Subject: Automatic TIG welding machine for vessel nozzles

We build pressure vessels and equip our own and our partners' workshops. Welding nozzle necks, reducers and flanges by hand takes too many skilled hours and the seams vary. We want an automatic nozzle welding machine that runs TIG seams with cold wire. We need 30 a year.

The work is up to 300 mm in diameter, 600 mm long and 150 kg. Its centre of gravity can lie 100 mm off the axis. Seams are on diameters from 60 to 300 mm, anywhere from 120 mm past the gripped end to the far end. Round seams are run at up to 2 rpm. The arc must weave 20 mm wide at up to 50 mm/s and follow parts that run out by 20 mm in total. Filler wire is 1.0 mm, fed at up to 4 m/min.

One person with a hoist loads the machine. Pieces of 125 mm diameter and more must rest on it, in line, while they are being gripped. The axis of the work should be no more than 1 m above the floor.

Each shop has its own power source: 200 A, pulsing to 400 A, with EN 60974-12 size 50-70 cable connectors. There is 380 V three-phase at 50 Hz, compressed air at 6 bar and argon. High-frequency ignition must not upset the controls.

The welder stands beside the arc and needs eye protection wherever the seam is. Spatter and slag fall all day, and must be cleared without unloading the work. If the stop is pressed, the work must stay held and the torch must not drop.

Space is 2.6 m long, 1.7 m deep and 2.2 m high with doors shut. Our forklifts limit the mass to 1.5 t.

**Design reasoning**

**What the brief asks of the machine**

- Off-centre work: 150 kg × 9.81 × 0.1 m = 147 N·m at the spindle.
- Run-out of 20 mm at 2 rpm: 10 mm × 2π × 2/60 = 2.1 mm/s of torch lift.
- Heat: 600 mm of steel warmed by 200 K grows 12×10⁻⁶ × 600 × 200 = 1.4 mm, while clamped at both ends.

**Turning the work and reaching the seam**

1. *The work turns and the torch stays on top.* A torch that orbits the work would weld overhead for part of each turn and wind up its cables. A tilting positioner grips one end only: 150 kg with its centre 300 mm out is 441 N·m. A chuck and tailstock share the weight.

2. *The torch runs on its own beam behind the work.* On the bed's ways it could not pass the work supports. The beam is a 150 × 150 × 6 tube on posts 944 mm apart. With about 60 kg of carriage (estimate) in the middle it sags 590 × 944³/(48 × 206,000 × 11.6×10⁶), under 0.01 mm.

3. *The bed is a welded frame with 12 mm sides.* At 30 a year, laser-cut plate needs no patterns. Filling it with concrete would damp it, but adds about 0.28 m³ × 2,400 = 670 kg. That breaks the 1.5 t limit and takes the slag drawer's place. The bed top is at 390 mm and the spindle at 865 mm.

**Two turns a minute, without a brake**

4. *A 100:1 worm reducer drives an 18:108 gear pair, 600:1 in all.* At 44 Hz the 1,370 rpm motor gives 2 rpm. A reducer directly on the spindle would carry the full 480 N·m; here it carries about 80. The drive's efficiency is about 0.47; below a half, a worm can't be driven back, so it holds off-centre work at rest.

5. *The teeth are hardened.* Tooth force is 480/0.162 = 2,960 N. On a 30 mm face this gives 475 × √(2,960/(30 × 54) × 7/6), about 690 MPa before load factors, too much for soft C45. The gear is induction-hardened C45 and the pinion hardened 42CrMo4.

6. *The spindle comes out with its bearings.* Two 30216 taper roller bearings sit in a flanged cartridge, built on the bench and fitted from the front. Windows of 54 mm in the gear let a key reach its screws.

7. *Weld current bypasses the bearings.* A shrunk-on copper ring and two 200 A brushes take the 400 A pulses.

**Holding work that grows**

8. *An air cylinder pushes the tailstock quill.* A hand screw would bow the work as it grows 1.4 mm; air gives way. The 63 mm bore gives 3,117 mm² × 0.5 MPa = 1,560 N. The quill approaches at 0.6 bar, 187 N. A spring-closed lock on the cylinder's rod holds 2,000 N without air.

9. *A pin takes the thrust.* An M10 clamp screw pressing with 5 kN holds only about 750 N at a friction of 0.15. A 20 mm pin drops into a rack with 50 mm pitch, which the 100 mm quill stroke bridges. The thrust tips the tailstock with about 1.2 kN on each runner, rated 17.8 kN.

10. *Two supports carry the work during loading.* Each has a 5 kN self-locking worm jack and two ball units on sliding heads, for diameters of 110 to 300 mm. Each takes about 740 N.

**Moving the arc**

11. *The lift has a Tr12 × 2 lead screw, the weave a 12 × 4 ball screw.* A ball screw in the lift could let the torch sink with the power off. Each slide has one size 20 rail beside its screw. Two 44 mm runners and a 40 mm nut flange need 128 mm; there are 110 mm between the walls.

12. *Three hand slides of 86 mm travel* set the torch and reach the smaller diameters.

| Axis | Needed | Rated |
|---|---|---|
| Spindle | 147 N·m plus friction | 480 N·m |
| Carriage | 60 kg × 9.81 × 0.02 = 12 N, plus bellows | 600 N |
| Lift | about 10 kg, 98 N, plus friction | 900 N |
| Weave | about 5 kg at 1 m/s² = 5 N | 700 N |
| Wire | conduit drag, to be tested | 1.5 N·m on a 15 mm radius = 100 N |

**Spatter, light and ignition noise**

13. Bellows cover the beam, and sheet covers the ways. A drawer in the bed's front takes the slag of seams up to 250 mm from the chuck face; beyond that it falls through the open bed to the floor.

14. A 650 mm wide shield with a filter window slides 1,415 mm on two shafts, so it follows the seam.

15. The weld sockets and the fused sense filter sit under a steel partition, and the weld cables have their own grommets. Carriage cables, torch cable and argon run in an energy chain of 100 mm radius, with separators between them.

16. The stop button drops two contactors. The quill's valve springs to a closed centre and traps its air, and the rod lock closes. A pressure switch ends the arc if the air fails.

**Making**

- Frames: S235, laser-cut or sawn, MAG welded, painted; the carriage is blackened. Rail seats, soles and bores are machined after welding, because welding pulls them out of line.
- Most covers and boxes: 2 mm DC01, cut and folded.
- Spindle parts: turned, with ground bearing seats.
- Slide parts: milled 6061, anodised, to keep the moving mass low.
- Quill bushes: cast iron, against a hard-chromed quill.
- Shield rail threads: spotted through the rails on the welded bed, as the rails' hole pitch can stray over 1,600 mm.
- Bought: chuck with two sets of jaws, live centre, rails, screws, bearings, motors, reducer, jacks, cylinder with rod lock, hand slides, torch, wire feeder and switchgear.

**Assembly and service**

1. Weld and paint the bed; fit ways, carriers, shield rails and drawer.
2. Build the spindle cartridge, fit it from the front, then the drive from behind.
3. Bolt down the headstock, align it along the rails and dowel it; add guard and chuck.
4. Fit control box and cabinet.
5. Fit supports and tailstock; shim the quill to the spindle's height and dowel its case.
6. Erect posts and beam; fit screw, motor and carriage.
7. Stack riser, slides and torch; add the feeder.
8. Hang the shield, wire up, weld a sample.

The drive comes out to the rear on its own plate. A hatch opens on the gear teeth.

**Check against the brief**

The model doesn't yet have the wider support heads and the higher shield called for below. Nor does it have the set of plugs for the centre, whose sizes follow from the buyer's work; they must be added to the parts list before delivery.

- 300 × 600 mm: met; the centre stands 666 mm from the chuck face with the quill in. The jaws fitted can't grip a 300 mm end from outside, so the chuck comes with a second, reversed set that does.
- 150 kg, 100 mm off-centre: met on drive torque when held at both ends, 480 against 147 N·m.
- 2 rpm: met.
- Seams from 120 mm to the far end: met, 102 to 797 mm on the driven axes.
- Diameters 60 to 300 mm: met, but below about 120 mm, or 135 mm with full run-out, the height must be trimmed by hand.
- Weave 20 mm at 50 mm/s: met, with 60 mm of travel and a drive rated at 50 mm/s, 750 rpm on its 4 mm lead.
- Run-out 20 mm: met on speed, 6 against 2.1 mm/s; tracking to be tested.
- Wire 1.0 mm at 4 m/min: met by the feeder's rating.
- One person with a hoist: met for room from above, as the parked carriage's slides stand over 650 mm past the chuck face, clear of 600 mm work. Pieces under about 400 mm keep hoist and chuck key busy at once until the wider heads are drawn.
- Work resting from 125 mm: missed for pieces shorter than about 400 mm; longer ones rest in line, from 110 mm. Shorter ones rest on one support and must be steadied by the hoist. Before release, one support needs wider heads with two balls each, set apart along the work. Two 72 mm ball units take 144 mm, and the heads' clamp screws leave 90, so the top of that support has to be laid out anew, and the shortest piece it steadies worked out.
- Axis under 1 m: met, 865 mm.
- Current and connectors: met by rating, with size 50-70 sockets for 400 A; heating to be tested.
- 380 V, air and argon: met. Inverter and power supply take 380 V, the quill uses 5 of the 6 bar, and argon has its own valve.
- Ignition noise: to be tested.
- Eye protection along the seam: met along the bed, missed for tall welders. The window's middle slides from 287 mm behind the chuck face to 1,127 mm past it, beyond every seam. But the shield's top edge is 1,420 mm up and 384 mm before the axis. Eyes 700 mm before the axis see an arc on 300 mm work over it from 1,015 + 700 × 405/384 = 1,753 mm up, and from lower when nearer. The shield's top must be raised before release. Shade 11 glass may be too light for 200 A with 400 A pulses, so the glass is shade 14, the darkest usual for TIG at such currents; weak arcs are harder to see through it.
- Slag cleared with work loaded: met by the drawer, with the shield slid aside, up to 250 mm from the chuck face; beyond that it must be raked out from under the bed.
- Stop holds work and torch: met by rating. The lift screw's lead angle is 3.3°, under the friction angle of about 6° at a friction of 0.1, so the torch stays up. Trapped air alone leaks away in time, so a spring-closed lock grips the cylinder's rod when the stop is pressed or the air fails, with 2,000 N against the quill's 1,560 N. Lost air stops the arc too, as growing work would bow against the lock. Work that cools on the locked centre can shrink 1.4 mm and sink 1.4 × tan 30° = 0.8 mm on its cone, so the controller gives the quill its 5 bar again before it opens the lock, and only then lets the work turn.
- Space: met, about 2.40 × 1.53 × 1.90 m over all travels, 90 mm of the length for the rod lock.
- 1.5 t: about 1.0 t, an estimate until weighed.
- 30 a year: only the window frame's profile needs a tool of its own, an extrusion die; not costed.

Trade-offs: the centre's point is 45 mm across, so larger bores need a plug. A set turned to the bores of the buyer's work comes with the machine, as 150 kg left to the chuck alone could drop. A replacement shield rail may need its holes eased. Large plates have their edges dressed by hand.

design.py (build123d, millimetres) builds the pieces and their assembly, and ends with product, the parts list, where each made piece names the folder of its shop programs. Its other words: bodies: what moves as one, the first standing still; joins: how the copies of a body hold; joints: a tree, each at 0 in the pose drawn; stops: copies that meet at the end of a range; couples: gears, screws, belts and cables; cables: drawn only; order: each copy with the way it comes from, and how far; show: about six seconds of the product at work; slings: cloth or cord fast to two bodies; carries: the load of its use; yearly: how many are made in a year; spec: the ratings, loads, sizes and flows of such a product; drives: what moves each axis; tools: tool points with their payload. Part 1 of 7:

FILE: design.py
"""Automatic nozzle welding machine: a TIG welding lathe for work to 300 x 600."""

import math
from collections import defaultdict
from contextlib import contextmanager
from typing import NamedTuple

from build123d import *


X, Y, Z = Vector(1, 0, 0), Vector(0, 1, 0), Vector(0, 0, 1)
CUT, BOTH, HOME = Mode.SUBTRACT, (-1, 1), Location()
HALF_TURN = Rot(0, 0, 180)


class Screws(NamedTuple):
    """Like screws: where their heads bear, and the way their shanks point."""

    kind: str
    d: int
    length: int
    spots: list
    way: Vector

    def at(self, place):
        return self._replace(spots=[(place * Pos(s)).position for s in self.spots], way=(place * Pos(self.way)).position - place.position)

    def singly(self):
        return [self._replace(spots=[Vector(s)]) for s in self.spots]


def frame(origin, x_dir, z_dir):
    return Plane(origin, x_dir, z_dir).location


def grid(xs, ys, zs):
    xs, ys, zs = ([v] if isinstance(v, (int, float)) else v for v in (xs, ys, zs))
    return [(x, y, z) for x in xs for y in ys for z in zs]


def pair(half, middle=0):
    return (middle - half, middle + half)


def row(pitch, count, middle=0):
    return [middle + pitch * (k - (count - 1) / 2) for k in range(count)]


def polar(radius, angle):
    return (radius * math.cos(math.radians(angle)), radius * math.sin(math.radians(angle)))


def circle(d, count, z, start=0):
    return [(*polar(d / 2, start + 360 * k / count), z) for k in range(count)]


def tan(angle):
    return math.tan(math.radians(angle))


def corners(us, vs, radius=0):
    return [(u, v, radius) for u, v in ((us[0], vs[0]), (us[1], vs[0]), (us[1], vs[1]), (us[0], vs[1]))]


def symmetric(half):
    """An outline from its right half."""
    return [*half, *[(-p[0], *p[1:]) for p in reversed(half)]]


# ---------------------------------------------------------------- sizes: fasteners and guides
PITCH = {3: 0.5, 4: 0.7, 5: 0.8, 6: 1, 8: 1.25, 10: 1.5, 12: 1.75, 16: 2}
CLEAR = {3: 3.4, 4: 4.5, 5: 5.5, 6: 6.6, 8: 9, 10: 11, 12: 13.5, 16: 17.5}
COUNTERBORE = {3: 6.5, 4: 8, 5: 10, 6: 11, 8: 15, 10: 18, 16: 25}
CAP_HEAD = {3: (5.5, 2.5), 4: (7, 3), 5: (8.5, 4), 6: (10, 5), 8: (13, 6), 10: (16, 8), 12: (18, 10), 16: (24, 14)}  # ISO 4762: head, key
BUTTON_HEAD = {3: (5.7, 1.65, 2), 4: (7.6, 2.2, 2.5), 5: (9.5, 2.75, 3), 6: (10.5, 3.3, 4), 8: (14, 4.4, 5), 10: (17.5, 5.5, 6)}  # ISO 7380
HEX_HEAD = {6: (10, 4), 8: (13, 5.3), 12: (18, 7.5)}  # ISO 4017: flats, height
WELD_NUT = {4: (9, 6), 6: (16, 12), 8: (16, 10)}  # round: diameter, height
SLIP = 0.04  # the play of a pilot or a running shaft
WIDE_SLIP = 0.14  # comes off a pilot of 170
LIGHT, SNUG, TIGHT = 0.012, 0.02, 0.08  # interference of a ball bearing, of a large bearing ring, and of a bush or cup
EDGE_BREAK = 0.3  # the open cut edges of plates too large to tumble are dressed with a flap wheel
RAIL_W, RAIL_H, RAIL_SEAT, RAIL_PITCH = 20, 17.5, 9, 60  # size 20 profile rail
RUNNER_L, RUNNER_W, RUNNER_H = 77.5, 44, 30
RUNNER_SCREWS = Screws("Cap", 5, 12, grid(pair(18), pair(16), RUNNER_H + 7), -Z)


def rail_screws(length):
    return Screws("Cap", 5, 20, grid(row(RAIL_PITCH, int((length - 20) // RAIL_PITCH) + 1), 0, RAIL_SEAT), -Z)


# ---------------------------------------------------------------- sizes: bed
BED_L, BED_HALF, BED_LOW, BED_TOP, BED_T = 1800, 250, 60, 390, 12
BED_IN = BED_HALF - BED_T
SEAT_STOCK = 0.4  # rail seats are ground, not planed, once their frame is welded and straightened
FACING_STOCK = 5  # milled off the soles of headstock and tailstock, and off its deck, after welding and stress relief
WAY_W, WAY_T, SOLE_T, RIB_T = 100, 20 - SEAT_STOCK, 10, 10
WAY_Y = BED_IN - WAY_W / 2
RIB_X, RIB_TOP = (325, 770, 1130, 1470), 290
FOOT_W, FOOT_T, FOOT_TOE, FOOT_HEEL, FOOT_WALL, ANCHOR_D = 120, 20, 85, 110, 8, 22
WAY_RAIL_L = 1340
WAY_RAIL = Pos(1110, 0, BED_TOP)
COVER_BLOCK_X, COVER_BLOCK_L, COVER_BLOCK_W = (430, 1790), 16, 76
WAY_COVER_HALF, WAY_COVER_LOW, WAY_COVER_TOP, SHEET = 44, 418, 448, 2
COVER_BLOCK_SCREWS = Screws("Cap", 6, 60, grid(0, pair(12), BED_TOP + 48), -Z)
WAY_COVER_SCREWS = Screws("Button", 5, 12, grid(0, pair(27), WAY_COVER_TOP), -Z)
STRIP_X, STRIP_W, STRIP_T = 444, 20, 4
STRIP_Z = BED_TOP - STRIP_W / 2
STRIP_SCREWS = Screws("Sunk", 5, 12, grid((486, 962, 1438, 1760), -BED_HALF - STRIP_T, STRIP_Z), Y)
SHAFT_Z, SHAFT_D, SHAFT_H, SHAFT_BLOCK_H, SHAFT_BLOCK_L = (162, 297), 25, 33, 60, 65  # SBR25 supported shafts
SHAFT_RAILS = [frame((BED_L / 2, -BED_HALF, z), X, -Y) for z in SHAFT_Z]
SHAFT_SCREWS = Screws("Cap", 6, 16, grid(row(200, 9), pair(17.5), 6), -Z)
STOP_D, STOP_T = 52, 6
STOP_SCREWS = [Screws("Button", 6, 16, [(s * (BED_L / 2 + STOP_T), 0, SHAFT_H)], X * -s) for s in BOTH]
RAIL_COVER = [(-BED_HALF - 50, 334), (-BED_HALF - 50, 346), (-BED_HALF, 346), (-BED_HALF, 368)]
RAIL_COVER_SCREWS = Screws("Cap", 5, 12, grid(row(850, 3, BED_L / 2), -BED_HALF - SHEET, 359), Y)
RAIL_COVER_SLOT = 8  # the cover's outer holes are slots, under their screws' heads
DRAWER = Pos(558, -BED_HALF, 201)
DRAWER_W, DRAWER_L, DRAWER_H = 350, 450, 50
DRAWER_FRONT_W, DRAWER_FRONT_H, DRAWER_FRONT_T = 368, 66, 6
DRAWER_SCREWS = Screws("Button", 4, 16, grid(pair(50), SHEET, 32), -Y)
DRAWER_GRIP = Pos(0, -DRAWER_FRONT_T, DRAWER_SCREWS.spots[0][2])
RUNNER_ANGLE, RUNNER_ANGLE_T, DRAWER_PLAY, DRAWER_PULL = 25, 3, 1, 320  # angles under and over both sides of the tray
DRAWER_RUNNERS = [Pos(0, 0, -RUNNER_ANGLE_T), Pos(0, 0, DRAWER_H + DRAWER_PLAY + RUNNER_ANGLE_T) * Rot(180, 0, 0)]
DRAWER_STOP = Pos(0, BED_T + DRAWER_PULL + 4, SHEET)  # the screw's tip meets the bed's front wall; backed off, it frees the drawer
DRAWER_STOP_SCREW = Screws("Cap", 8, 20, [(0, 0, WELD_NUT[8][1])], -Z).at(DRAWER_STOP)
CHUTE, CHUTE_X = [(190, 268), (BED_IN, 298), (BED_IN, 319)], (388, 764)  # leads slag from the bed's back into the drawer
CHUTE_SCREWS = Screws("Button", 5, 12, grid(row(120, 4, sum(CHUTE_X) / 2), BED_IN - SHEET, 311), Y)

# ---------------------------------------------------------------- sizes: headstock
AXIS_Z = 865
SPINDLE = frame((0, 0, AXIS_Z), Y, X)  # its z runs along the bed
HEAD_L, HEAD_FLOOR = 392, BED_TOP + 20
HOOD_L, HOOD_T, FACE_X = 265, 4, 295
HOOD = symmetric([(240, HEAD_FLOOR), (240, 985), (97, 1095)])
FACE = symmetric([(245, HEAD_FLOOR), (245, 988), (97, 1102)])
HEAD_GUSSET_Y, HEAD_GUSSET_T = 154, 12
HEAD_BOLTS = Screws("Cap", 16, 40, grid((60, 352), 0, HEAD_FLOOR), -Z)
HEAD_DOWEL_X, HEAD_DOWEL_D, HEAD_DOWEL_L = 315, 12, 45  # reamed through base and way bar once the spindle is clocked along the rails
RETURN_WAY, RETURN_RISE = (145, BED_HALF, 180), (53, -85)  # the weld return's own holes in the bed's back and the headstock's base
END_COVER_SCREWS = Screws("Button", 5, 8, grid(0, pair(224), (450, 700, 950)) + grid(0, pair(70), 1079), X)
NIPPLE_AT, NIPPLE_D = (150, -30, HOOD[2][1]), 16
DUCT_AT, DUCT_D = (130, BED_HALF, 900), 50  # cable way from hood to cabinet
GUARD_R, GUARD_LEAN, GUARD_LEG, GUARD_X, LUG_T = 210, 14, 414, 356, 3
GUARD_LUGS = [Rot(0, 0, 32), Rot(0, 0, 148), Rot(0, 0, -GUARD_LEAN) * Pos(0, -70), Rot(0, 0, 180 + GUARD_LEAN) * Pos(0, 70)]
LUG_SCREW = Screws("Button", 6, 12, [(GUARD_R + 15, 0, FACE_X + LUG_T)], -Z)
HATCH = Rot(0, 0, -GUARD_LEAN) * frame((GUARD_R, -157, (FACE_X + GUARD_X) / 2), Y, X)  # on the guard's rear leg, facing the mesh
HATCH_L, HATCH_W, HATCH_LAP = 130, 56, (20, 10)
HATCH_SCREWS = Screws("Button", 4, 10, grid(pair(55), 0, SHEET), -Z)
MODULE, GEAR_TEETH, PINION_TEETH, BACKLASH = 3, 108, 18, 0.12
GEAR_X, HUB_X, FLANGE_X, CHUCK_X, CHUCK_FACE = 310, 340, 361, 385, 480
PINION_AT = Pos(0, -MODULE * (GEAR_TEETH + PINION_TEETH) / 2)
PINION = SPINDLE * PINION_AT
CONE_BORE, CUP_D, TAPER_T, CUP_W = 80, 140, 28.25, 22  # bearings 30216
CONE_SEAT, CONE_SLIDE, CUP_SEAT = CONE_BORE + SNUG, CONE_BORE - SNUG, CUP_D - SNUG  # m5, g6 and N6; the rear cone slides, to set the preload
CARTRIDGE_X, CARTRIDGE_D, CARTRIDGE_BORE, CAP_T = 115, 170, 172, 14
CARTRIDGE_FLANGE_D, CARTRIDGE_SEAT_X = 220, FACE_X - 12  # sunk in the face plate's front, so that the spindle comes out with its bearings
CONE_X = (CARTRIDGE_X + 5, FACE_X - 5)
GREASE_PORT = frame((0, CARTRIDGE_D / 2, sum(CONE_X) / 2), X, Y)
SEAL_BORE, SEAL_D, SEAL_W = 100, 125, 12
FRONT_CAP, REAR_CAP = Pos(0, 0, FACE_X), Pos(0, 0, CARTRIDGE_X) * Rot(180, 0, 0)
TAIL_D, TAIL_END, THREAD_X, SLEEVE_X, SPINDLE_BORE, HUB_D, HUB_CIRCLE = 70, 12, 82, 99, 40, 160, 130
CARTRIDGE_CIRCLE, GEAR_WINDOW_D = 196, 54  # the driver reaches these screws through the gear's windows
CARTRIDGE_SCREWS = Screws("Cap", 10, 30, circle(CARTRIDGE_CIRCLE, 6, FACE_X + 4), -Z)
FRONT_CAP_SCREWS = Screws("Cap", 6, 16, circle(200, 3, FACE_X + 7, 10), -Z)
FORCING_HOLES = circle(CARTRIDGE_CIRCLE, 3, 0, 90)  # M6, to push the cap off
CAP_SCREWS = Screws("Cap", 6, 20, circle(155, 4, 7), -Z)
GEAR_SCREWS = Screws("Cap", 10, 30, circle(HUB_CIRCLE, 6, HUB_X + 10, 30), -Z)
FLANGE_SCREWS = Screws("Cap", 10, 35, circle(HUB_CIRCLE, 6, FLANGE_X + 17), -Z)
DOWEL_D, DOWEL_EYE, DOWEL_L, DOWEL_AT = 8, 8.2, 50, polar(HUB_CIRCLE / 2, 15)  # tight in the spindle only; the pilots centre gear and flange
FLANGE_D = 346
FLANGE_EYES = circle(210, 3, FLANGE_X, 10)  # M8 for lifting eyes
CHUCK_D, REGISTER_D, CHUCK_BORE, JAW_ANGLE, JAW_W = 315, 260, 100, 46, 36  # K11-315 plain-back scroll chuck
CHUCK_BOLTS = Screws("Cap", 16, 100, circle(285, 3, CHUCK_FACE - 17, JAW_ANGLE + 30), -Z)
JAWS = [Rot(0, 0, JAW_ANGLE + 120 * k) for k in range(3)]
CHUCK_PINION = Rot(0, 0, 60) * frame((0, 0, CHUCK_X + 40), Y, X)
GRIP_D = 150  # the work's small flange
WORM_RATIO, WORM_OFFSET, REDUCER_W, REDUCER_X, REDUCER_NECK, REDUCER_PILOT = 100, 63, 106, 235, 120, 80
REDUCER = Pos(0, 0, REDUCER_X - REDUCER_W / 2)
MOTOR = frame((WORM_OFFSET, -REDUCER_NECK, 0), X, Y)  # IEC 71 B14 face of the reducer
MOTOR_BOLTS = Screws("Hex", 6, 16, circle(85, 4, 8, 45), -Z)
REDUCER_PLATE_X, REDUCER_PLATE = HOOD_L - 15, (240, 130)  # reducer, pinion and bearing come off backward on it
REDUCER_PLATE_SCREWS = Screws("Cap", 10, 30, grid(pair(108), pair(40), REDUCER_PLATE_X), Z)
REDUCER_SCREWS = Screws("Cap", 8, 35, circle(95, 4, REDUCER_PLATE_X + 6, 45), -Z)
MOTOR_L = 283  # with its encoder and forced fan
PINION_SHAFT_D, PINION_END, PINION_SEAT_X, PINION_FACE, ADAPTER_NOSE = 25, REDUCER_X - REDUCER_W, FACE_X - 15, (GEAR_X - 2, HUB_X + 2), 70
PINION_SCREW = Screws("Cap", 8, 20, [(0, 0, PINION_END - 7)], Z)
KEY_W, KEY_H, KEY_L = 8, 7, 56  # DIN 6885
KEY = REDUCER * frame((PINION_SHAFT_D / 2 - 4, 0, 0), Z, X)
SLIP_RING_D, SLIP_RING_X, BRUSH_X, BRUSH_PLATE_T = 120, 38, 53, 5  # weld return
BRUSH_PLATE_X = CARTRIDGE_X - CAP_T - BRUSH_PLATE_T
RING_SEAT, PULLER_HOLES = TAIL_D + TIGHT, circle(96, 2, SLIP_RING_X)  # shrunk on: still 0.04 tight when 100 K warm
ENCODER_X, ENCODER_D, ENCODER_W, ENCODER_GAP = 20, 90, 12, 1  # poles of 5 are read across 2 at most
ENCODER_SCREW = Screws("Set", 4, 6, [(0, TAIL_D / 2 + 6, ENCODER_X)], -Y)
BRUSH_PLATE_SCREWS = Screws("Cap", 6, 16, circle(155, 4, CAP_T + BRUSH_PLATE_T, 45), -Z)
HOLDER_SCREWS = Screws("Cap", 5, 12, grid(105, pair(30), BRUSH_PLATE_X - 6), Z)
HOLDERS, READER = [HOME, HALF_TURN], Rot(0, 0, 90)

# ---------------------------------------------------------------- sizes: control box and cabinet
BOX_W, BOX_DEEP, BEZEL_T, PANEL_W = 384, 120, 4, 356
BOX_PLATE_T, STALK_PAD_T = 5, 12
STALK = Pos(70, 0, HOOD[2][1])
STALK_FOOT_T, STALK_W, STALK_T, STALK_NECK, STALK_H, STALK_BORE = 10, 50, 4, 61, 103, 30
BOX = STALK * frame((0, -BOX_DEEP / 2, STALK_H + BOX_W / 2), X, -Y)
STALK_FOOT = corners(pair(56), pair(40), 10)
STALK_SCREWS = Screws("Button", 8, 25, grid(pair(44), pair(28), STALK_FOOT_T), -Z)
BOX_SCREWS = Screws("Cap", 6, 20, circle(62, 4, STALK_H + SHEET + BOX_PLATE_T, 45), -Z)
PANEL_SCREWS = Screws("Button", 4, 6, grid(pair(171), pair(171), SHEET), -Z)
TOUCH_W, TOUCH_H, TOUCH_Y, TOUCH_CUT, SCREEN = 274, 193, 48, (261, 180), (234, 131)  # cut-out of a 10.2 inch panel of the TPC1061 kind
TOUCH_CLAMPS = [Pos(0, TOUCH_Y) * turn * Pos(x, TOUCH_CUT[1] / 2 - 1) for turn in (HOME, HALF_TURN) for x in pair(70)]  # hooked into the panel's case
TOUCH_CLAMP_SCREW = Screws("Cap", 4, 20, [(0, 5.5, -20)], Z)
BUTTON_HOLE, BUTTON_X, BUTTON_Y = 22.5, row(47, 7), (-81, -134)  # IEC 60947-5-1 holes
NOTCH, SOCKET_HOLE, SOCKET_NOTCH = 3.2, 30.5, 5  # key notches of the 22 holes, and of the EN 60974-12 weld sockets' holes
BUTTON_ROWS = (("Blanking plug", "Red lamp", *["Green button"] * 3, "Selector", "Start button"), ("Blanking plug", *["Yellow button"] * 4, "Selector", "Stop button"))
BOX_ROW = Pos(-100, -10, SHEET + BOX_PLATE_T - BOX_DEEP)  # terminals for the buttons
CABINET_X, CABINET_Y, CABINET_Z, DOOR_RIM, DOOR_PLAY = (-35, 303), (BED_HALF, 650), (70, 1150), 23, 1.5
CABINET_SCREWS = Screws("Cap", 10, 16, grid((50, 240), BED_HALF + SHEET, (110, 340)), -Y)
DOOR_BAR, DOOR_BAR_X = 12, CABINET_X[0] + DOOR_RIM  # the door shuts on this bar, and its lock hooks behind it
DOOR_BAR_SCREWS = Screws("Button", 4, 10, grid(DOOR_BAR_X + DOOR_BAR / 2, CABINET_Y[0], (420, 780, 1134)), Y)
LOCK, LOCK_GRIP = frame((CABINET_X[0], CABINET_Y[0] + 45, 700), -Y, -X), DOOR_RIM + DOOR_BAR
LOCK_SCREW = Screws("Hex", 6, 10, [(0, 0, -LOCK_GRIP - 3)], Z)
HINGE_D, HINGE_L, HINGE_LEAF, DOOR_SWING = 12, 50, 46, 120  # on the rear corner
HINGES = [Pos(CABINET_X[0] - HINGE_D / 2, CABINET_Y[1] + HINGE_D / 2, z) for z in (200, 1020)]
SHELL_LEAF, DOOR_LEAF = frame((38, 0, 0), Z, Y), frame((0, -38, 0), Z, -X)
HINGE_SCREWS, HINGE_PAD_T = Screws("Button", 4, 12, grid(pair(15), 0, 0), -Z), 4
SHELL_LEAF_SCREWS, DOOR_LEAF_SCREWS = (HINGE_SCREWS.at(p) for p in (SHELL_LEAF, DOOR_LEAF))
DOOR = frame((CABINET_X[0], sum(CABINET_Y) / 2, sum(CABINET_Z) / 2), Y, X)
GEAR_RAIL_W, GEAR_RAIL_X, GEAR_PLATE = 20, 165, (360, 740, 4)
SWITCHGEAR = frame((CABINET_X[1] - SHEET - GEAR_RAIL_W - GEAR_PLATE[2], sum(CABINET_Y) / 2, 750), -Y, -X)
GEAR_PLATE_SCREWS = Screws("Button", 5, 12, grid(pair(GEAR_RAIL_X), pair(345), 0), -Z)
DEVICES = {  # width, height, depth and places
    "Breaker": (54, 80, 70, [(-110, 270)]), "Contactor": (45, 78, 86, [(-35, 270), (25, 270)]), "Safety relay": (23, 100, 110, [(90, 270)]),
    "PLC": (150, 90, 75, [(-65, 100)]), "Inverter": (72, 142, 140, [(-105, -85)]), "Stepper driver": (34, 118, 76, [(0, -85), (55, -85), (110, -85)]),
    "Power supply": (159, 97, 30, [(65, -270)]), "Terminal row": (110, 45, 40, [(-90, -270)]),
    "Gas valve": (36, 44, 60, [(-25, -50)]), "Air valve": (28, 100, 50, [(25, 0)]), "Air regulator": (42, 110, 60, [(80, 0)]), "Pressure valve": (40, 44, 60, [(-18, 48)]), "Lock valve": (28, 44, 50, [(-75, -45)]),
    "Sense filter": (110, 45, 50, [(0, 0)]),
}
VALVES, DEVICE_FOOT = ("Gas valve", "Air valve", "Air regulator", "Pressure valve", "Lock valve"), 4
ON_PLATE = [name for name in DEVICES if name not in (*VALVES, "Sense filter")]
BOARD, BOARD_W, BOARD_H, BOARD_T, BOARD_LIFT = Pos(85, 100), 90, 60, 1.6, 10  # arc voltage board
BOARD_SCREWS = Screws("Button", 3, 6, grid(pair(40), pair(25), BOARD_T), -Z)
INLETS = {name: frame((x, CABINET_Y[1], z), X, Y) for name, x, z in (("Isolator", 130, 1020), ("Mains gland", 50, 290), ("Return socket", 145, 130), ("Torch socket", 215, 130), ("Remote socket", 130, 400))}
OUTLET = (CABINET_X[1], 570, 300)
PARTITION_Z, WELD_SOCKETS = 250, ("Return socket", "Torch socket")  # the welding circuit stays under a steel partition
TORCH_WAY, SENSE_WAY, SENSE_HOLE = (CABINET_X[1], 440, 130), (270, 600, PARTITION_Z + SHEET), 10
FILTER = frame((CABINET_X[1] - SHEET - BOX_PLATE_T, 575, 170), -Y, -X)
EARTH_SEAT, EARTH_STUD = Pos(0, 0, WELD_NUT[6][1]), Screws("Hex", 6, 10, [(0, 0, 2)], -Z)
PLATE_EARTH, BOX_EARTH, HEAD_EARTH = Pos(-168, -290) * HALF_TURN, Pos(120, -10, SHEET - BOX_DEEP) * HALF_TURN, Pos(60, 100, HEAD_FLOOR)
SHELL_EARTH, DOOR_EARTH = frame((CABINET_X[1] - SHEET, 470, 340), Z, -X), frame((CABINET_X[0] + SHEET, 600, 400), Y, X)
LEGS, LEG_D, LEG_L = [Pos(x, CABINET_Y[1] - 30) for x in (CABINET_X[0] + 60, CABINET_X[1] - 30)], 30, 40


def device_screws(name):
    return Screws("Button", 4, 8, grid(0, pair(DEVICES[name][1] / 2 + 7), DEVICE_FOOT), -Z)


# ---------------------------------------------------------------- sizes: supports
SUPPORTS = {"left": (875, 0), "right": (1198, 14)}  # place along the bed, and height as set
CARRIER_L, CARRIER_LOW, SADDLE_Z, SADDLE_TOP, SADDLE_W = 100, 401, 456, 476, 110
CARRIER_HALF = BED_HALF - WAY_Y
CARRIERS = [Pos(0, -WAY_Y), Pos(0, WAY_Y) * HALF_TURN]
CARRIER_SCREWS = Screws("Cap", 8, 35, grid(pair(35), pair(54), SADDLE_TOP), -Z)
SADDLE_SCREWS, SADDLE_INNER_SCREWS = (CARRIER_SCREWS._replace(spots=[s for c in CARRIERS for s in CARRIER_SCREWS.at(c).spots if (abs(s.Y) > WAY_Y) == outer]) for outer in (True, False))
CLAMP_W, CLAMP_T = 62, 17
CLAMP_PLATE_SCREWS = Screws("Cap", 8, 25, grid(pair(15), -CARRIER_HALF - 9, 434), Y)
CLAMP_SCREW = Screws("Cap", 10, 16, [(0, -CARRIER_HALF - STRIP_T - 16, STRIP_Z + 3)], Y)
BRIDGE_HALF, BRIDGE_Z, BRIDGE_TOP, UPRIGHT_T = 175, 532, 552, 15
GUIDE_Y, GUIDE_D, GUIDE_L, BUSH_L, BUSH_FLANGE, BUSH_FLANGE_T = 108, 30, 300, 64, 74, 10  # LMF30 bushes
BUSHES = [Pos(0, y, BRIDGE_TOP - BUSH_FLANGE_T) for y in pair(GUIDE_Y)]
BUSH_SCREWS = Screws("Cap", 6, 12, circle(60, 4, 3.9, 45), -Z)
JACK_RATIO, JACK_LEAD, JACK_RISE, JACK_SCREW_D = 6, 4, 41, 20
JACK_WORM = frame((0, -30, 590), Y, X)
JACK_SCREWS = Screws("Cap", 6, 25, grid(pair(39), pair(50), BRIDGE_TOP + 12), -Z)
WHEEL_D, WHEEL_HUB, WHEEL_RIM, WHEEL_BORE = 112, 62, 97, 10
WHEEL_SCREW = Screws("Set", 5, 8, [(0, WHEEL_BORE / 2 + 7, WHEEL_HUB + 8)], -Y)
CRANK_AT = (*polar(46, 150), WHEEL_RIM + 7)
TABLE_W, TABLE_HALF, TABLE_Z, TABLE_TOP, SOCKET_L, SOCKET_FLOOR = 140, 190, 688, 703, 43, 10
TABLE_SCREWS = Screws("Cap", 8, 25, grid(0, row(GUIDE_Y, 3), TABLE_Z + 3), -Z)
JACK_DROP = TABLE_Z - SOCKET_L - (BRIDGE_TOP - BUSH_FLANGE_T + BUSH_L)
VEE_IN, VEE_RIDGE, VEE_W, VEE_Z, VEE_LIP, VEE_ANGLE = 100, 172, 75, 718, 755, 30
VEE_FACET, VEE_BEVEL = [(TABLE_HALF, 775), (VEE_RIDGE, VEE_LIP + (VEE_RIDGE - VEE_IN) * tan(VEE_ANGLE))], 4
BALL_SEAT = Pos(0, (VEE_IN + VEE_RIDGE) / 2, VEE_LIP + (VEE_RIDGE - VEE_IN) / 2 * tan(VEE_ANGLE)) * Rot(VEE_ANGLE, 0, 0)
BALL_CUP_D, BALL_CUP_L = 45, 23
VEE_SCREWS = Screws("Cap", 8, 20, grid(pair(27), 165, VEE_Z - 6), Z)
VEE_SCREW_Y, VEE_SLOT, VEE_STEPS = 148, (128, 178), (0, 30, 60)  # a head slides 50 on each pair of holes, for work of 110 to 300
VEE_FOOT_SCREWS = Screws("Cap", 10, 30, grid(pair(55), VEE_SCREW_Y, VEE_Z + 2), -Z)
TENON_W, TENON_H, TENON_L, TENON_OUT = 12, 8, 50, 3  # DIN 6885
GROOVE_W, GROOVE_DEEP = TENON_W + 0.2, TENON_OUT + 0.5
TENON = frame((0, sum(VEE_SLOT) / 2, TABLE_TOP - TENON_OUT), Y, Z)
CHUCK_KEY = Pos(20, 14, TABLE_TOP + 12) * Rot(0, 0, -42)
CHUCK_KEY_L = 170

# ---------------------------------------------------------------- sizes: tailstock
TAILSTOCK = Pos(1350, 0)
TAIL_BASE, TAIL_L, TAIL_WALL_T, TAIL_CARRIER_X = (-65, 370), 310, 15, (-12, 292)
TAIL_KNEE, TAIL_HALF, TAIL_SIDE_T, DECK_Z, DECK_T, CASE_FLOOR_T = 744, 110, 5, 792, 15, 12
SHIM_T = 0.5  # chosen to bring the quill to the spindle's height
DECK_TOP = DECK_Z - SHIM_T
TAIL_WALL_TOP = DECK_TOP - 0.5  # under the cutter that faces the deck
TAIL_SCREWS = CARRIER_SCREWS._replace(spots=[s for x in TAIL_CARRIER_X for c in CARRIERS for s in CARRIER_SCREWS.at(Pos(x, 0) * c).spots if abs(s.Y) > WAY_Y or not 0 < s.X < TAIL_L])
INDEX_PIN, INDEX_D, INDEX_PLAY, INDEX_PITCH = Pos(TAIL_L + 30, -80), 20, 0.1, 50  # drops into a rack, and takes the quill's thrust
RACK_T, RACK_TOP, NOTCH_W, NOTCH_DEEP = 15, 420, 21, 20
NOTCH_X = [(TAILSTOCK * INDEX_PIN).position.X + INDEX_PITCH * k for k in range(-9, 2)]
CASE = symmetric([(75, DECK_Z + CASE_FLOOR_T), (75, 904), (38, 937)])
CASE_END_T = 20
CASE_BOLTS = Screws("Hex", 12, 30, grid(row(122, 3, TAIL_L / 2), pair(93), DECK_Z + CASE_FLOOR_T + 2.5), -Z)
CASE_DOWEL_D, CASE_DOWEL_L, CASE_DOWELS = 8, 24, [(60, 93, DECK_Z - 12), (250, -93, DECK_Z - 12)]  # reamed once the quill is clocked on the spindle's axis
QUILL_D, QUILL_NOSE, QUILL_SHOULDER, QUILL_END, NOSE_D, QUILL_STROKE = 60, -58, -13, TAIL_L + 105, 50, 100
QUILL_BUSH_D, QUILL_COLLAR_D, QUILL_COLLAR_T = 72, 90, 10
QUILL_BORE = QUILL_D + 0.06  # closes by that much as the bush is pressed in
QUILL_GROUND = QUILL_D - SLIP - 0.03  # before its chrome
OILER, OILER_D = frame((CASE[0][0], 0, CASE_END_T / 2), Y, X), 6  # one for each bush, on the rear side
MORSE_D, MORSE_TAPER, MORSE_L = 31.267, 0.05194, 102  # Morse 4
ARM_T, STAY_D, STAY_L, STAY_DROP = 15, 16, 160, 102
STAY_SCREW = Screws("Cap", 8, 30, [(0, -STAY_DROP, QUILL_SHOULDER - ARM_T)], Z)
STAY_GUIDE_SCREWS = Screws("Cap", 6, 20, grid(pair(33), (-210, -135), -QUILL_COLLAR_T), Z)
ROD_D, ROD_OUT, ROD_NUT_T, FLOATER_D, FLOATER_L, FLOATER_STUD = 16, 37, 8, 45, 44, 30  # floating joint M16 x 1.5 between two lock nuts
FLOATER_X = (QUILL_END + ROD_NUT_T, QUILL_END + ROD_NUT_T + FLOATER_L)
CYLINDER_X, CYLINDER_DISC_T = FLOATER_X[1] + ROD_NUT_T + ROD_OUT, 20  # ISO 15552, 63 x 100
SPACER_D, SPACER_BORE, SPACER_PILOT, SPACER_SPIGOT = 102, 80, 100, 3  # the tube is centred on the rear bush's collar, and the disc on the tube
CYLINDER_SCREWS = Screws("Cap", 8, 20, grid(pair(28.25), pair(28.25), CYLINDER_X - 6), Z)
ROD_LOCK_L = 90  # the spring-closed lock sits on the cylinder's front, round its rod
AIR_PORTS, PORT_D, PORT_PITCH = [frame((37.5, 0, ROD_LOCK_L + z), Y, X) for z in (20, 201)], 16.66, 1.337  # G3/8
LOCK_PORT, LOCK_PORT_D, LOCK_PORT_PITCH = frame((37.5, 0, ROD_LOCK_L / 2), Y, X), 9.73, 0.907  # G1/8
TIE_SCREWS = Screws("Cap", 8, 200, circle(116, 4, CYLINDER_X - 14, 45), -Z)

# ---------------------------------------------------------------- sizes: beam and carriage
BEAM_Y, BEAM_X, BEAM_W, BEAM_LOW, TUBE_T = 425, (440, 1570), 150, 901, 6
BEAM, BEAM_TOP, BEAM_MID = Pos(0, BEAM_Y), BEAM_LOW + BEAM_W, sum(BEAM_X) / 2
POST_X, POST_W, KNEE_Z, STRUT_LEAN, PAD_T, PAD_L = pair(472, BEAM_MID), 120, 564, 30, 15, 184
POST_FOOT_Y = BED_HALF + PAD_T - BEAM_Y
STRUT_L, POST_L = -POST_FOOT_Y / math.sin(math.radians(STRUT_LEAN)), BEAM_LOW - 2 * PAD_T - KNEE_Z
STRUT = Pos(0, 0, KNEE_Z) * Rot(-STRUT_LEAN, 0, 0) * Pos(0, 0, -STRUT_L)
STRUT_MITRES, POST_MITRES = (STRUT_LEAN - 90, STRUT_LEAN / 2), (-STRUT_LEAN / 2, 0)
POST_FOOT_SCREWS = Screws("Cap", 12, 30, grid(pair(78), POST_FOOT_Y + 2.5, (160, 250, 340)), -Y)
PAD_SCREWS = Screws("Cap", 10, 30, grid(pair(77), pair(55), BEAM_LOW - 2 * PAD_T - 2), Z)
BAR_H, BAR_Y, BEAM_RAIL_L = 25, 52, 1070
BEAM_RAIL = Pos(BEAM_MID, 0, BEAM_TOP + BAR_H)
BEAM_END_T = 8
BEAM_GLAND = (620, BEAM_W / 2, 960)
TRAY_X, TRAY_Y, TRAY_Z = (520, 1560), (BEAM_W / 2, 198), (875, 945)
TRAY_SCREWS = Screws("Button", 5, 8, grid(row(480, 3, sum(TRAY_X) / 2), TRAY_Y[0] + SHEET, 930), -Y)
CHAIN_W, CHAIN_H, CHAIN_SIDE, CHAIN_R, CHAIN_L, CHAIN_Y, CHAIN_END_L = 93, 35, 8, 100, 690, 145, 60  # energy chain, 77 x 25 inside; it bends the torch cable to 7.7 diameters
CHAIN_FIXED = Pos(1150, CHAIN_Y, TRAY_Z[0] + SHEET)  # at the middle of the moving end's travel
CHAIN_SCREWS = Screws("Button", 5, 12, grid(0, pair(20), SHEET), -Z)
CHAIN_LANES = {"torch": -30, "argon": -6, "earth": 10, "trunk": 30}  # between separators
CABLE_ARM_X, CABLE_ARM_Z, CABLE_ARM_T = (118, 178), CHAIN_FIXED.position.Z + 2 * CHAIN_R, 4
CHAIN_MOVING = Pos(sum(CABLE_ARM_X) / 2, CHAIN_Y, CABLE_ARM_Z)
BEAM_ENDS = [Pos(BEAM_X[0], 0), Pos(BEAM_X[1], 0) * HALF_TURN]
BEAM_END_SCREWS = Screws("Cap", 8, 20, grid(-BEAM_END_T, pair(BAR_Y), BEAM_TOP + BAR_H / 2), X)
END_LUG_W, END_LUG_L = 16, 20
END_LUG_SCREWS = Screws("Cap", 6, 20, grid(-BEAM_END_T, pair(BEAM_W / 2 - TUBE_T - END_LUG_W / 2), 1021), X)
FEED_LEAD, FEED_D, FEED_X, FEED_H = 5, 20, (523, 1490), 28  # ball screw 20 x 5 on BK15 and BF15
FEED_SEAT_DEEP, FEED_SEAT_W, SEAT_PAD_T = 2, 74, 10  # the supports' seats are milled after welding, from the rail bars
FEED_SEATS = [corners(pair(15.5, x), pair(FEED_SEAT_W / 2), 3) for x in (FEED_X[0] - 14, FEED_X[1] + 10)]
SEAT_PADS = [Pos(FEED_X[0] - 14, 0), Pos(FEED_X[1] + 17.5, 0)]
FEED = frame((0, 0, BEAM_TOP - FEED_SEAT_DEEP + FEED_H), Y, X)
FIXED_SCREWS = Screws("Cap", 6, 50, grid(pair(27), 10, pair(7.5, FEED_X[0] - 14)), -Y)
FLOATING_SCREWS = Screws("Cap", 6, 50, grid(pair(27), 10, FEED_X[1] + 10), -Y)
PULLEY_D, PULLEY_X, BELT_SPAN, BELT_W = 30.7, 466, 100, 9  # HTD 5M, 20 teeth
FEED_MOTOR = FEED * Pos(0, -BELT_SPAN, PULLEY_X + 24) * Rot(180, 0, 0)
FEED_BRACKET_T = 6
NEMA_SCREWS = Screws("Cap", 4, 10, grid(pair(23.57), pair(23.57), -5), Z)  # NEMA 23
FEED_BRACKET_SCREWS = Screws("Cap", 6, 16, grid(BEAM_W / 2 + 3, pair(22), -35), -X)
CARRIAGE_X, CARRIAGE_L, CARRIAGE_HALF, CARRIAGE_TOP, CARRIAGE_END_T, APRON_T = 722, 362, 85, 1120, 8, 5
CARRIAGE, CARRIAGE_Z, CARRIAGE_RANGE = BEAM * Pos(CARRIAGE_X, 0), BEAM_TOP + BAR_H + RUNNER_H, [-40, 595]
CARRIAGE_RUNNERS = [Pos(x, y, BEAM_TOP + BAR_H) for y in pair(BAR_Y) for x in pair(110)]
CARRIAGE_SEAT, CARRIAGE_SEAT_DEEP = corners(pair(154), pair(77), 8), 1  # for runners and nut block, milled after welding
CARRIAGE_TOP_SCREWS = Screws("Button", 5, 6, grid((114, 160), 12, CARRIAGE_TOP), -Z)  # they fill spare threads
CARRIAGE_REACH = CARRIAGE_L / 2 + CARRIAGE_END_T
NUT_BLOCK_L, NUT_BLOCK_W, FEED_NUT_D = 40, 76, 36
NUT_BLOCK_SCREWS = Screws("Cap", 6, 16, grid((-12, 0), pair(26), CARRIAGE_Z + 7), -Z)
FEED_NUT_SCREWS = Screws("Cap", 6, 20, circle(47, 4, NUT_BLOCK_L / 2 + 10, 45), -Z)
LIMIT_Y = 32  # the nut block trips a sensor 1 past each end of the range, and meets a buffer 3 past it
LIMITS, BUFFERS = ([Pos(CARRIAGE_X + x + s * reach, y, BEAM_TOP) for x, s in zip(CARRIAGE_RANGE, BOTH)] for reach, y in ((40, LIMIT_Y), (38, -LIMIT_Y)))
LIMIT_LEADS = [(p * Pos(s * 35, 0)).position for p, s in zip(LIMITS, BOTH)]
SENSOR_SCREWS = Screws("Cap", 3, 12, grid(pair(7), 0, 7), -Z)
BELLOWS_HALF, BELLOWS_LOW, BELLOWS_TOP, BELLOWS_FRAME = 90, BEAM_TOP + 2, CARRIAGE_TOP, 4
PLEAT, PLEATS, CLOTH = 20, 19, 1  # 38 flanks of 20: 760 flat and 38 shut, for spans of 45 to 691
BELLOWS_L = (CARRIAGE_X - CARRIAGE_REACH - BEAM_X[0], BEAM_X[1] - CARRIAGE_X - CARRIAGE_REACH)
BELLOWS_SCREWS = Screws("Cap", 4, 12, grid(-BEAM_END_T, pair(79), 1062), X)
VALVE_BOX_W, VALVE_BOX_H, VALVE_BOX_DEEP = 236, 240, 127
VALVE_BOX = frame((POST_X[0] + POST_W / 2, 483, 420), Y, X)
VALVE_PLATE_T, LID_PLAY = 4, 1
VALVE_FLOOR = Pos(0, 0, SHEET + VALVE_PLATE_T)
VALVE_BOX_SCREWS = Screws("Cap", 6, 12, [(-85, 85, 0), (-100, 30, 0), (-45, 100, 0)], -Z).at(VALVE_FLOOR)
VALVE_SCREWS = [device_screws(name).at(VALVE_FLOOR * Pos(DEVICES[name][3][0])) for name in VALVES]
VALVE_LID_SCREWS = [Screws("Button", 4, 10, grid(VALVE_BOX_W / 2, pair(80), VALVE_BOX_DEEP - 13), -X), Screws("Button", 4, 10, grid(pair(80), -VALVE_BOX_H / 2, VALVE_BOX_DEEP - 13), Y)]
VALVE_LID = Pos(LID_PLAY / 2, -LID_PLAY / 2, VALVE_BOX_DEEP) * Rot(180, 0, 0)
HOSE_HOLE = (VALVE_BOX_W / 2, 0, 75)
HOSE_GLANDS = [frame((VALVE_BOX_W / 2, -100, z), Y, X) for z in (58, 24)]  # for the argon and the air supply


def pulley_screw(bore):
    return Screws("Set", 4, 6, [(0, bore / 2 + 5.5, 15.5)], -Y)


def arch(outer, inner):
    """The bellows' section, between two insets from its outside."""
    return symmetric([(BELLOWS_HALF - inner, BELLOWS_TOP - inner), (BELLOWS_HALF - inner, BELLOWS_LOW), (BELLOWS_HALF - outer, BELLOWS_LOW), (BELLOWS_HALF - outer, BELLOWS_TOP - outer)])


# ---------------------------------------------------------------- sizes: riser, slides and torch
RISER = Pos(647, 345, CARRIAGE_TOP)
RISER_HALF, RISER_L, RISER_H, RISER_T, RISER_BASE_T = 87, 355, 62, 5, 12
RISER_SCREWS = Screws("Cap", 8, 25, grid(pair(95), (20, 140), RISER_BASE_T), -Z)
RISER_FRONT_SCREW = Screws("Button", 5, 6, [(-58, -RISER_T, 20)], Y)  # fills a spare thread
RISER_EARTH = Pos(0, RISER_L - 40, RISER_H)
MAST_T, MAST_H, MAST_FOOT_L, MAST_FOOT_T = 15, 380, 95, 12
MAST_PAD_T = 15
MAST_SCREWS = Screws("Cap", 8, 30, grid(pair(50), (38, 78), RISER_H + MAST_FOOT_T), -Z)
COLUMN_W, COLUMN_DEEP, COLUMN_Y, COLUMN_TOP, COLUMN_T, CHEEK_T = 160, 80, 145, 234, 8, 5
STAND_Y, STAND_LOW, STAND_TOP, STAND_T = COLUMN_Y + COLUMN_DEEP / 2, 163, 283, 4
STAND_SCREWS = Screws("Cap", 8, 12, grid(pair(50), STAND_Y + STAND_T, (180, 215)), -Y)
FEEDER_W, FEEDER_L, FEEDER_H = 240, 305, 275
FEEDER = Pos(0, STAND_Y - 8, STAND_TOP)
FEEDER_SCREWS = Screws("Cap", 6, 12, grid(pair(90), (50, 250), -STAND_T), Z)
FEED_ROLL, FEEDER_KNOB = frame((-62, 62, 89), Y, X), frame((-30, 4, 187), X, -Y)
SPOOL = frame((-102, 182, 122), Y, X)
DISPLAY = [(4, 218), (7, 216), (7, 236), (4, 234)]
HANGER_D, HANGER_H, HANGER_ARM, HANGER_BEND, HANGER_R, HANGER_EYE, HANGER_HOLE, HANGER_THREAD = 12, 690, 158, 70, 36, 8, 6, 30
HANGER = Pos(107, 70) * Rot(0, 0, -40)
HANGER_ELBOW = Pos(HANGER_R, 0, HANGER_H) * Rot(0, HANGER_BEND, 0) * Pos(-HANGER_R, 0)
SPRING_EYE, SPRING_D, SPRING_L = 10, 23, 74
SPRING = HANGER * Pos((HANGER_ELBOW * Pos(0, 0, HANGER_ARM - HANGER_EYE)).position) * Pos(0, 0, 0.6 - SPRING_EYE) * Rot(18, 0, 0)
JUNCTION = Pos(111, 55, CARRIAGE_TOP)
JUNCTION_SIZE = (140, 58, 78)
JUNCTION_HOLE, JUNCTION_PORTS = 25, grid(pair(30), JUNCTION_SIZE[1] / 2, 36)
JUNCTION_SCREWS = Screws("Cap", 4, 10, grid(pair(52), 0, 3), -Z)
JUNCTION_LID_SCREWS = Screws("Button", 4, 10, grid(pair(64), pair(23), JUNCTION_SIZE[2] - 2), -Z)
SLIDE_HALF, SLIDE_FLOOR, SLIDE_END_T, SLIDE_H, SLIDE_TOP = 60, 12, 12, 61, 66
SLIDE_RAIL = Pos(0, -28, SLIDE_FLOOR)
SLIDE_SCREW = frame((0, 24, 31), Y, X)
SLIDE_SCREW_D, SLIDE_NUT_D, SLIDE_TABLE_L, JOURNAL_D = 12, 24, 60, 8
SMALL_BEARING, PINION_BEARING = (8, 22, 7), (25, 52, 15)  # 608 and 6205
LIFT_L, LIFT_SET, LIFT_LEAD, LIFT_RANGE = 322, -61, 2, [-55, 120]
WEAVE_L, WEAVE_SET, WEAVE_LEAD, WEAVE_RANGE = 182, -8, 4, [-35, 25]
HOME_GAP, SENSOR_L = 3, 28  # a table stops that far before its sensor's end
HOME_SENSOR_X = {length: setting + span[1] + (SLIDE_TABLE_L + SENSOR_L) / 2 + HOME_GAP for length, setting, span in ((LIFT_L, LIFT_SET, LIFT_RANGE), (WEAVE_L, WEAVE_SET, WEAVE_RANGE))}
LIFT = RISER * frame((0, 0, 275), Z, -Y)
WEAVE = RISER * frame((0, -SLIDE_TOP, 181), X, -Y)
LIFT_SCREWS = Screws("Cap", 6, 25, grid((-120, -30, 70), pair(48), -MAST_T), Z)
EAR_SCREWS = Screws("Cap", 5, 12, grid(pair(16), pair(68), SLIDE_TOP + 4), -Z)
SLIDE_NUT_SCREWS = Screws("Cap", 4, 20, circle(32, 4, SLIDE_TABLE_L / 2 + 10, 45), -Z)
SLIDE_NUTS = {-1: SLIDE_SCREW, 1: SLIDE_SCREW * Rot(0, 180, 0)}  # by the slide's hand: the flange faces away from the sensor
IDLE_COVER_SCREWS = Screws("Button", 3, 6, grid(pair(16), 0, SHEET), -Z)
MOTOR_END_Y, IDLE_END_Y = (-48, -24), pair(45)
SLIDE_COVER_SCREWS = Screws("Button", 4, 10, grid(0, pair(54), SLIDE_H + SHEET), -Z)
BELL_L, BELL_FOOT, BELL_FLANGE, BELL_NECK, ROUND_MOTOR_D, ROUND_FLANGE, ROUND_PILOT = 48, 12, 8, 54, 78, 80, 50
BELL_SCREWS = [Screws("Cap", 4, length, grid(pair(20), y, BELL_FOOT), -Z) for length, y in ((35, -25), (20, 25))]
ROUND_MOTOR_SCREWS = Screws("Cap", 5, 16, grid(pair(33), pair(33), BELL_L + 9), -Z)
TRIM_L, TRIM_W, TRIM_H, TRIM_END, TRIM_TABLE_L, TRIM_AXIS, TRIM_LEAD = 170, 62, 34, 12, 60, 18, 1.25
TRIM_STROKE = (TRIM_L - TRIM_TABLE_L) / 2 - TRIM_END
TRIM_PLATE = WEAVE * Pos(WEAVE_SET, 0, SLIDE_TOP)
TRIM_PLATE_T, TRIM_BRACKET_T, TRIM_BRACKET_LEG = 10, 10, 90
TRIM_SET = {"trim z": 9, "trim x": 0, "trim y": 15}
TRIM_Z = TRIM_PLATE * Pos(0, -4, TRIM_PLATE_T) * Rot(0, 0, 90)
TRIM_X = TRIM_Z * Pos(TRIM_SET["trim z"], 0, TRIM_H) * Rot(0, 0, -90)
TRIM_Y_AT = frame((-50, 0, TRIM_H + 100), Z, X)
TRIM_Y = TRIM_X * TRIM_Y_AT
TRIM_END_SCREWS = Screws("Cap", 4, 20, grid(pair(55), pair(18), 12), -Z)
TRIM_MID_SCREWS = Screws("Cap", 4, 20, grid(pair(14), pair(21), 12), -Z)

TRIM_TABLE_SCREWS = Screws("Cap", 4, 20, grid(pair(21), pair(14), TRIM_H + TRIM_BRACKET_T), -Z)
TRIM_Y_SCREWS = TRIM_END_SCREWS._replace(spots=grid((-55, -25), pair(18), 12))
TORCH_ARM = TRIM_Y * Pos(TRIM_SET["trim y"], 0, TRIM_H)  # its y points down
TORCH_ARM_W, TORCH_ARM_T, TORCH_ARM_ENDS, SWIVEL_DROP, SWIVEL, SWIVEL_R, TRACK_DEEP = 30, 15, (-78, 165), 147, 45, 10, 5
STOP_PIN_D, STOP_PIN_L, STOP_PIN_OUT = 5, 24, 4
TORCH_ARM_SCREWS = Screws("Cap", 4, 20, grid(0, pair(21), 10), -Z)
SWIVEL_SCREW = Screws("Cap", 8, 35, [(0, SWIVEL_DROP, -2)], Z)
TORCH_D, TORCH_OUT, TORCH_AHEAD, TORCH_CLAMP_H, TORCH_TIP = 24, 19, 22, 18, -179
TORCH_SLEEVE_D, TORCH_SLEEVE_L, TORCH_SLIT = 28, 24, 6
TORCH = TORCH_ARM * frame((TORCH_AHEAD, SWIVEL_DROP, TORCH_ARM_T + TORCH_OUT), Z, -Y)
PINCH_SCREW = Screws("Cap", 6, 35, [(21, -TORCH_OUT, 0)], Y)
GAS_PORT = (10, 0, -108)
WIRE_NOZZLE = Plane((17, -41, -147), z_dir=(-14, 41, -33)).location
NOZZLE_SHANK = [(10, -149), (10, -145), (2, -145), (2, -142), (-1, -142), (-1, -152), (2, -152), (2, -149)]

# ---------------------------------------------------------------- sizes: shield
SHIELD_X, SHIELD_W, SHIELD_RIM = 1600, 650, 38
SKIRT_Y, BELLY_Y, SHIELD_LOW, BROW_Z, BROW_L, BROW_LEAN = -378, -553, 88, 1045, 410, 19
BROW = Pos(0, BELLY_Y, BROW_Z) * Rot(90 - BROW_LEAN, 0, 0)
SHIELD_PATH = [tuple((BROW * Pos(0, BROW_L, z)).position)[1:] for z in (-SHIELD_RIM, 0)] + [(BELLY_Y, BROW_Z), (BELLY_Y, 560), (SKIRT_Y, 378), (SKIRT_Y, SHIELD_LOW), (SKIRT_Y + SHIELD_RIM, SHIELD_LOW)]
WINDOW = BROW * Pos(0, 210)
WINDOW_W, WINDOW_H, FRAME_W, GLASS_T, GLASS_LAP = 340, 220, 24, 3, 6
TAPE_T, GLASS_BED = 1, 0.7  # glazing tape, free and squeezed
FRAME_SECTION = [(0, 0), (FRAME_W - GLASS_LAP - 0.5, 0), (FRAME_W - GLASS_LAP - 0.5, GLASS_BED + GLASS_T), (FRAME_W, GLASS_BED + GLASS_T), (FRAME_W, 6), (16, 11), (10, 12), (3, 11), (0, 8)]
SHIELD_BLOCK_X, SHIELD_PLATE_T, PILLAR_D = pair(160), 10, 24
SHIELD_PLATE_Y = -BED_HALF - SHAFT_BLOCK_H - SHIELD_PLATE_T
PILLAR_L = SHIELD_PLATE_Y - SKIRT_Y - SHEET
SHAFT_BLOCK_SCREWS = Screws("Cap", 6, 20, grid(pair(20), pair(20), SHAFT_BLOCK_H + SHIELD_PLATE_T), -Z)
SHIELD_BLOCKS = [frame((x, -BED_HALF, z), X, -Y) for z in SHAFT_Z for x in SHIELD_BLOCK_X]
SHIELD_SCREWS = Screws("Button", 10, 20, grid(SHIELD_BLOCK_X, SKIRT_Y, pair(102, sum(SHAFT_Z) / 2)), Y)
GRIP_SPAN, GRIP_Z = 250, 972
GRIP_SCREWS = Screws("Cap", 8, 16, grid(pair(GRIP_SPAN / 2), BELLY_Y + SHEET, GRIP_Z), -Y)
FRAME_BARS = {length: [WINDOW * Rot(0, 0, turn + a) * Pos(0, -other / 2) for a in (0, 180)] for length, other, turn in ((WINDOW_W, WINDOW_H, 0), (WINDOW_H, WINDOW_W, 90))}


def frame_screws(length):
    return Screws("Button", 4, 6, grid(pair(length / 2 - 50), 9, -SHEET), Z)


# ---------------------------------------------------------------- features, each used inside a BuildPart
def block(xs, ys, zs, mode=Mode.ADD):
    with Locations((sum(xs) / 2, sum(ys) / 2, sum(zs) / 2)):
        Box(*(abs(b - a) for a, b in (xs, ys, zs)), mode=mode)


def bosses(d, spots, way, length, mode=Mode.ADD):
    with Locations(*[Plane(Vector(s), z_dir=way) for s in spots]):
        Cylinder(d / 2, length, align=(Align.CENTER, Align.CENTER, Align.MIN), mode=mode)


def holes(d, spots, way, depth):
    bosses(d, spots, way, depth, CUT)


def disc(d, zs, at=(0, 0), mode=Mode.ADD):
    bosses(d, [(*at, zs[0])], Z, zs[1] - zs[0], mode)


def slot(place, length, width, height, mode=Mode.ADD):
    with BuildSketch(Plane(place)) as sketch:
        SlotOverall(length, width)
    extrude(sketch.sketch, height, mode=mode)


def outline(points, plane):
    """A sketch through points (u, v), or (u, v, corner radius)."""
    if sum(a[0] * b[1] - a[1] * b[0] for a, b in zip(points, [*points[1:], points[0]])) < 0:
        points = points[::-1]
    with BuildSketch(plane) as sketch:
        Polygon(*[p[:2] for p in points], align=None)
        for u, v, radius in (p for p in points if len(p) > 2 and p[2]):
            fillet(sketch.vertices().sort_by_distance((u, v, 0))[0], radius)
    return sketch.sketch


def prism(axis, points, span, mode=Mode.ADD, at=HOME):
    """Extrudes an outline in (y, z) along X, in (x, z) along Y, or in (x, y) along Z."""
    plane = Plane.YZ if axis == X else Plane.XZ if axis == Y else Plane.XY
    extrude(outline(points, Plane(at * Pos(axis * span[0]) * plane.location)), span[1] - span[0], dir=(at * Pos(axis)).position - at.position, mode=mode)


def turned(profile, at=HOME, mode=Mode.ADD):
    """Revolves a profile of (diameter, z) about Z."""
    revolve(outline([(p[0] / 2, *p[1:]) for p in profile], Plane(at * Plane.XZ.location)), Axis.Z.located(at), mode=mode)


def ring(bore, d, zs, at=HOME, mode=Mode.ADD):
    turned([(bore, zs[0]), (d, zs[0]), (d, zs[1]), (bore, zs[1])], at, mode)


def beside(path, gap):
    """The path that runs a gap to the left of this one."""
    ways = [(Vector(b) - Vector(a)).normalized() for a, b in zip(path, path[1:])]
    lefts = [Z.cross(w) for w in (ways[0], *ways, ways[-1])]
    return [tuple(Vector(p) + (a + b) * (gap / (1 + a.dot(b))))[:2] for p, a, b in zip(path, lefts, lefts[1:])]


def folded(axis, path, t, span):
    """Sheet that lies to the left of a path, bent with an inside radius of one thickness."""
    lefts = [(Vector(b) - Vector(a)).cross(Vector(c) - Vector(b)).Z > 0 for a, b, c in zip(path, path[1:], path[2:])]
    near = [(*p, r) for p, r in zip(path, [0, *[2 * t if left else t for left in lefts], 0])]
    far = [(*p, r) for p, r in zip(beside(path, t), [0, *[t if left else 2 * t for left in lefts], 0])]
    prism(axis, near + far[::-1], span)


def pan(width, length, zs, t=SHEET):
    """A floor with four flanges folded up, relieved at the corners."""
    for axis, across, along in ((Y, width / 2, length / 2), (X, length / 2, width / 2)):
        folded(axis, [(-across, zs[1]), (-across, zs[0]), (across, zs[0]), (across, zs[1])], t, pair(along - 2.5 * t))
        for s in BOTH:
            prism(axis, corners((s * across, s * (across - t)), (zs[0] + 2.5 * t, zs[1])), pair(along - t - 0.2))


def break_edges(piece, t, size):
    """Chamfers the cut edges on both sides of a plate t thick, or at both ends of a bar t long; a size of 0 leaves it as cut."""
    if size:
        normals = defaultdict(list)
        for face in piece.faces():
            for edge in face.edges():
                normals[edge].append(face.normal_at(edge @ 0.5))
        chamfer([edge for edge, sides in normals.items() if abs(sides[0].dot(sides[-1])) < 0.01 and abs(edge.length - t) > 0.001], size)


def box_tube(axis, width, height, wall, span, middle=0):
    prism(axis, corners(pair(width / 2), pair(height / 2, middle), 1.5 * wall), span)
    prism(axis, corners(pair(width / 2 - wall), pair(height / 2 - wall, middle), 0.5 * wall), span, CUT)


def clearance(*sets):
    for s in sets:
        holes(CLEAR[s.d], s.spots, s.way, s.length)


def counterbored(*sets, depth=20):
    clearance(*sets)
    for s in sets:
        holes(COUNTERBORE[s.d], s.spots, -s.way, depth)
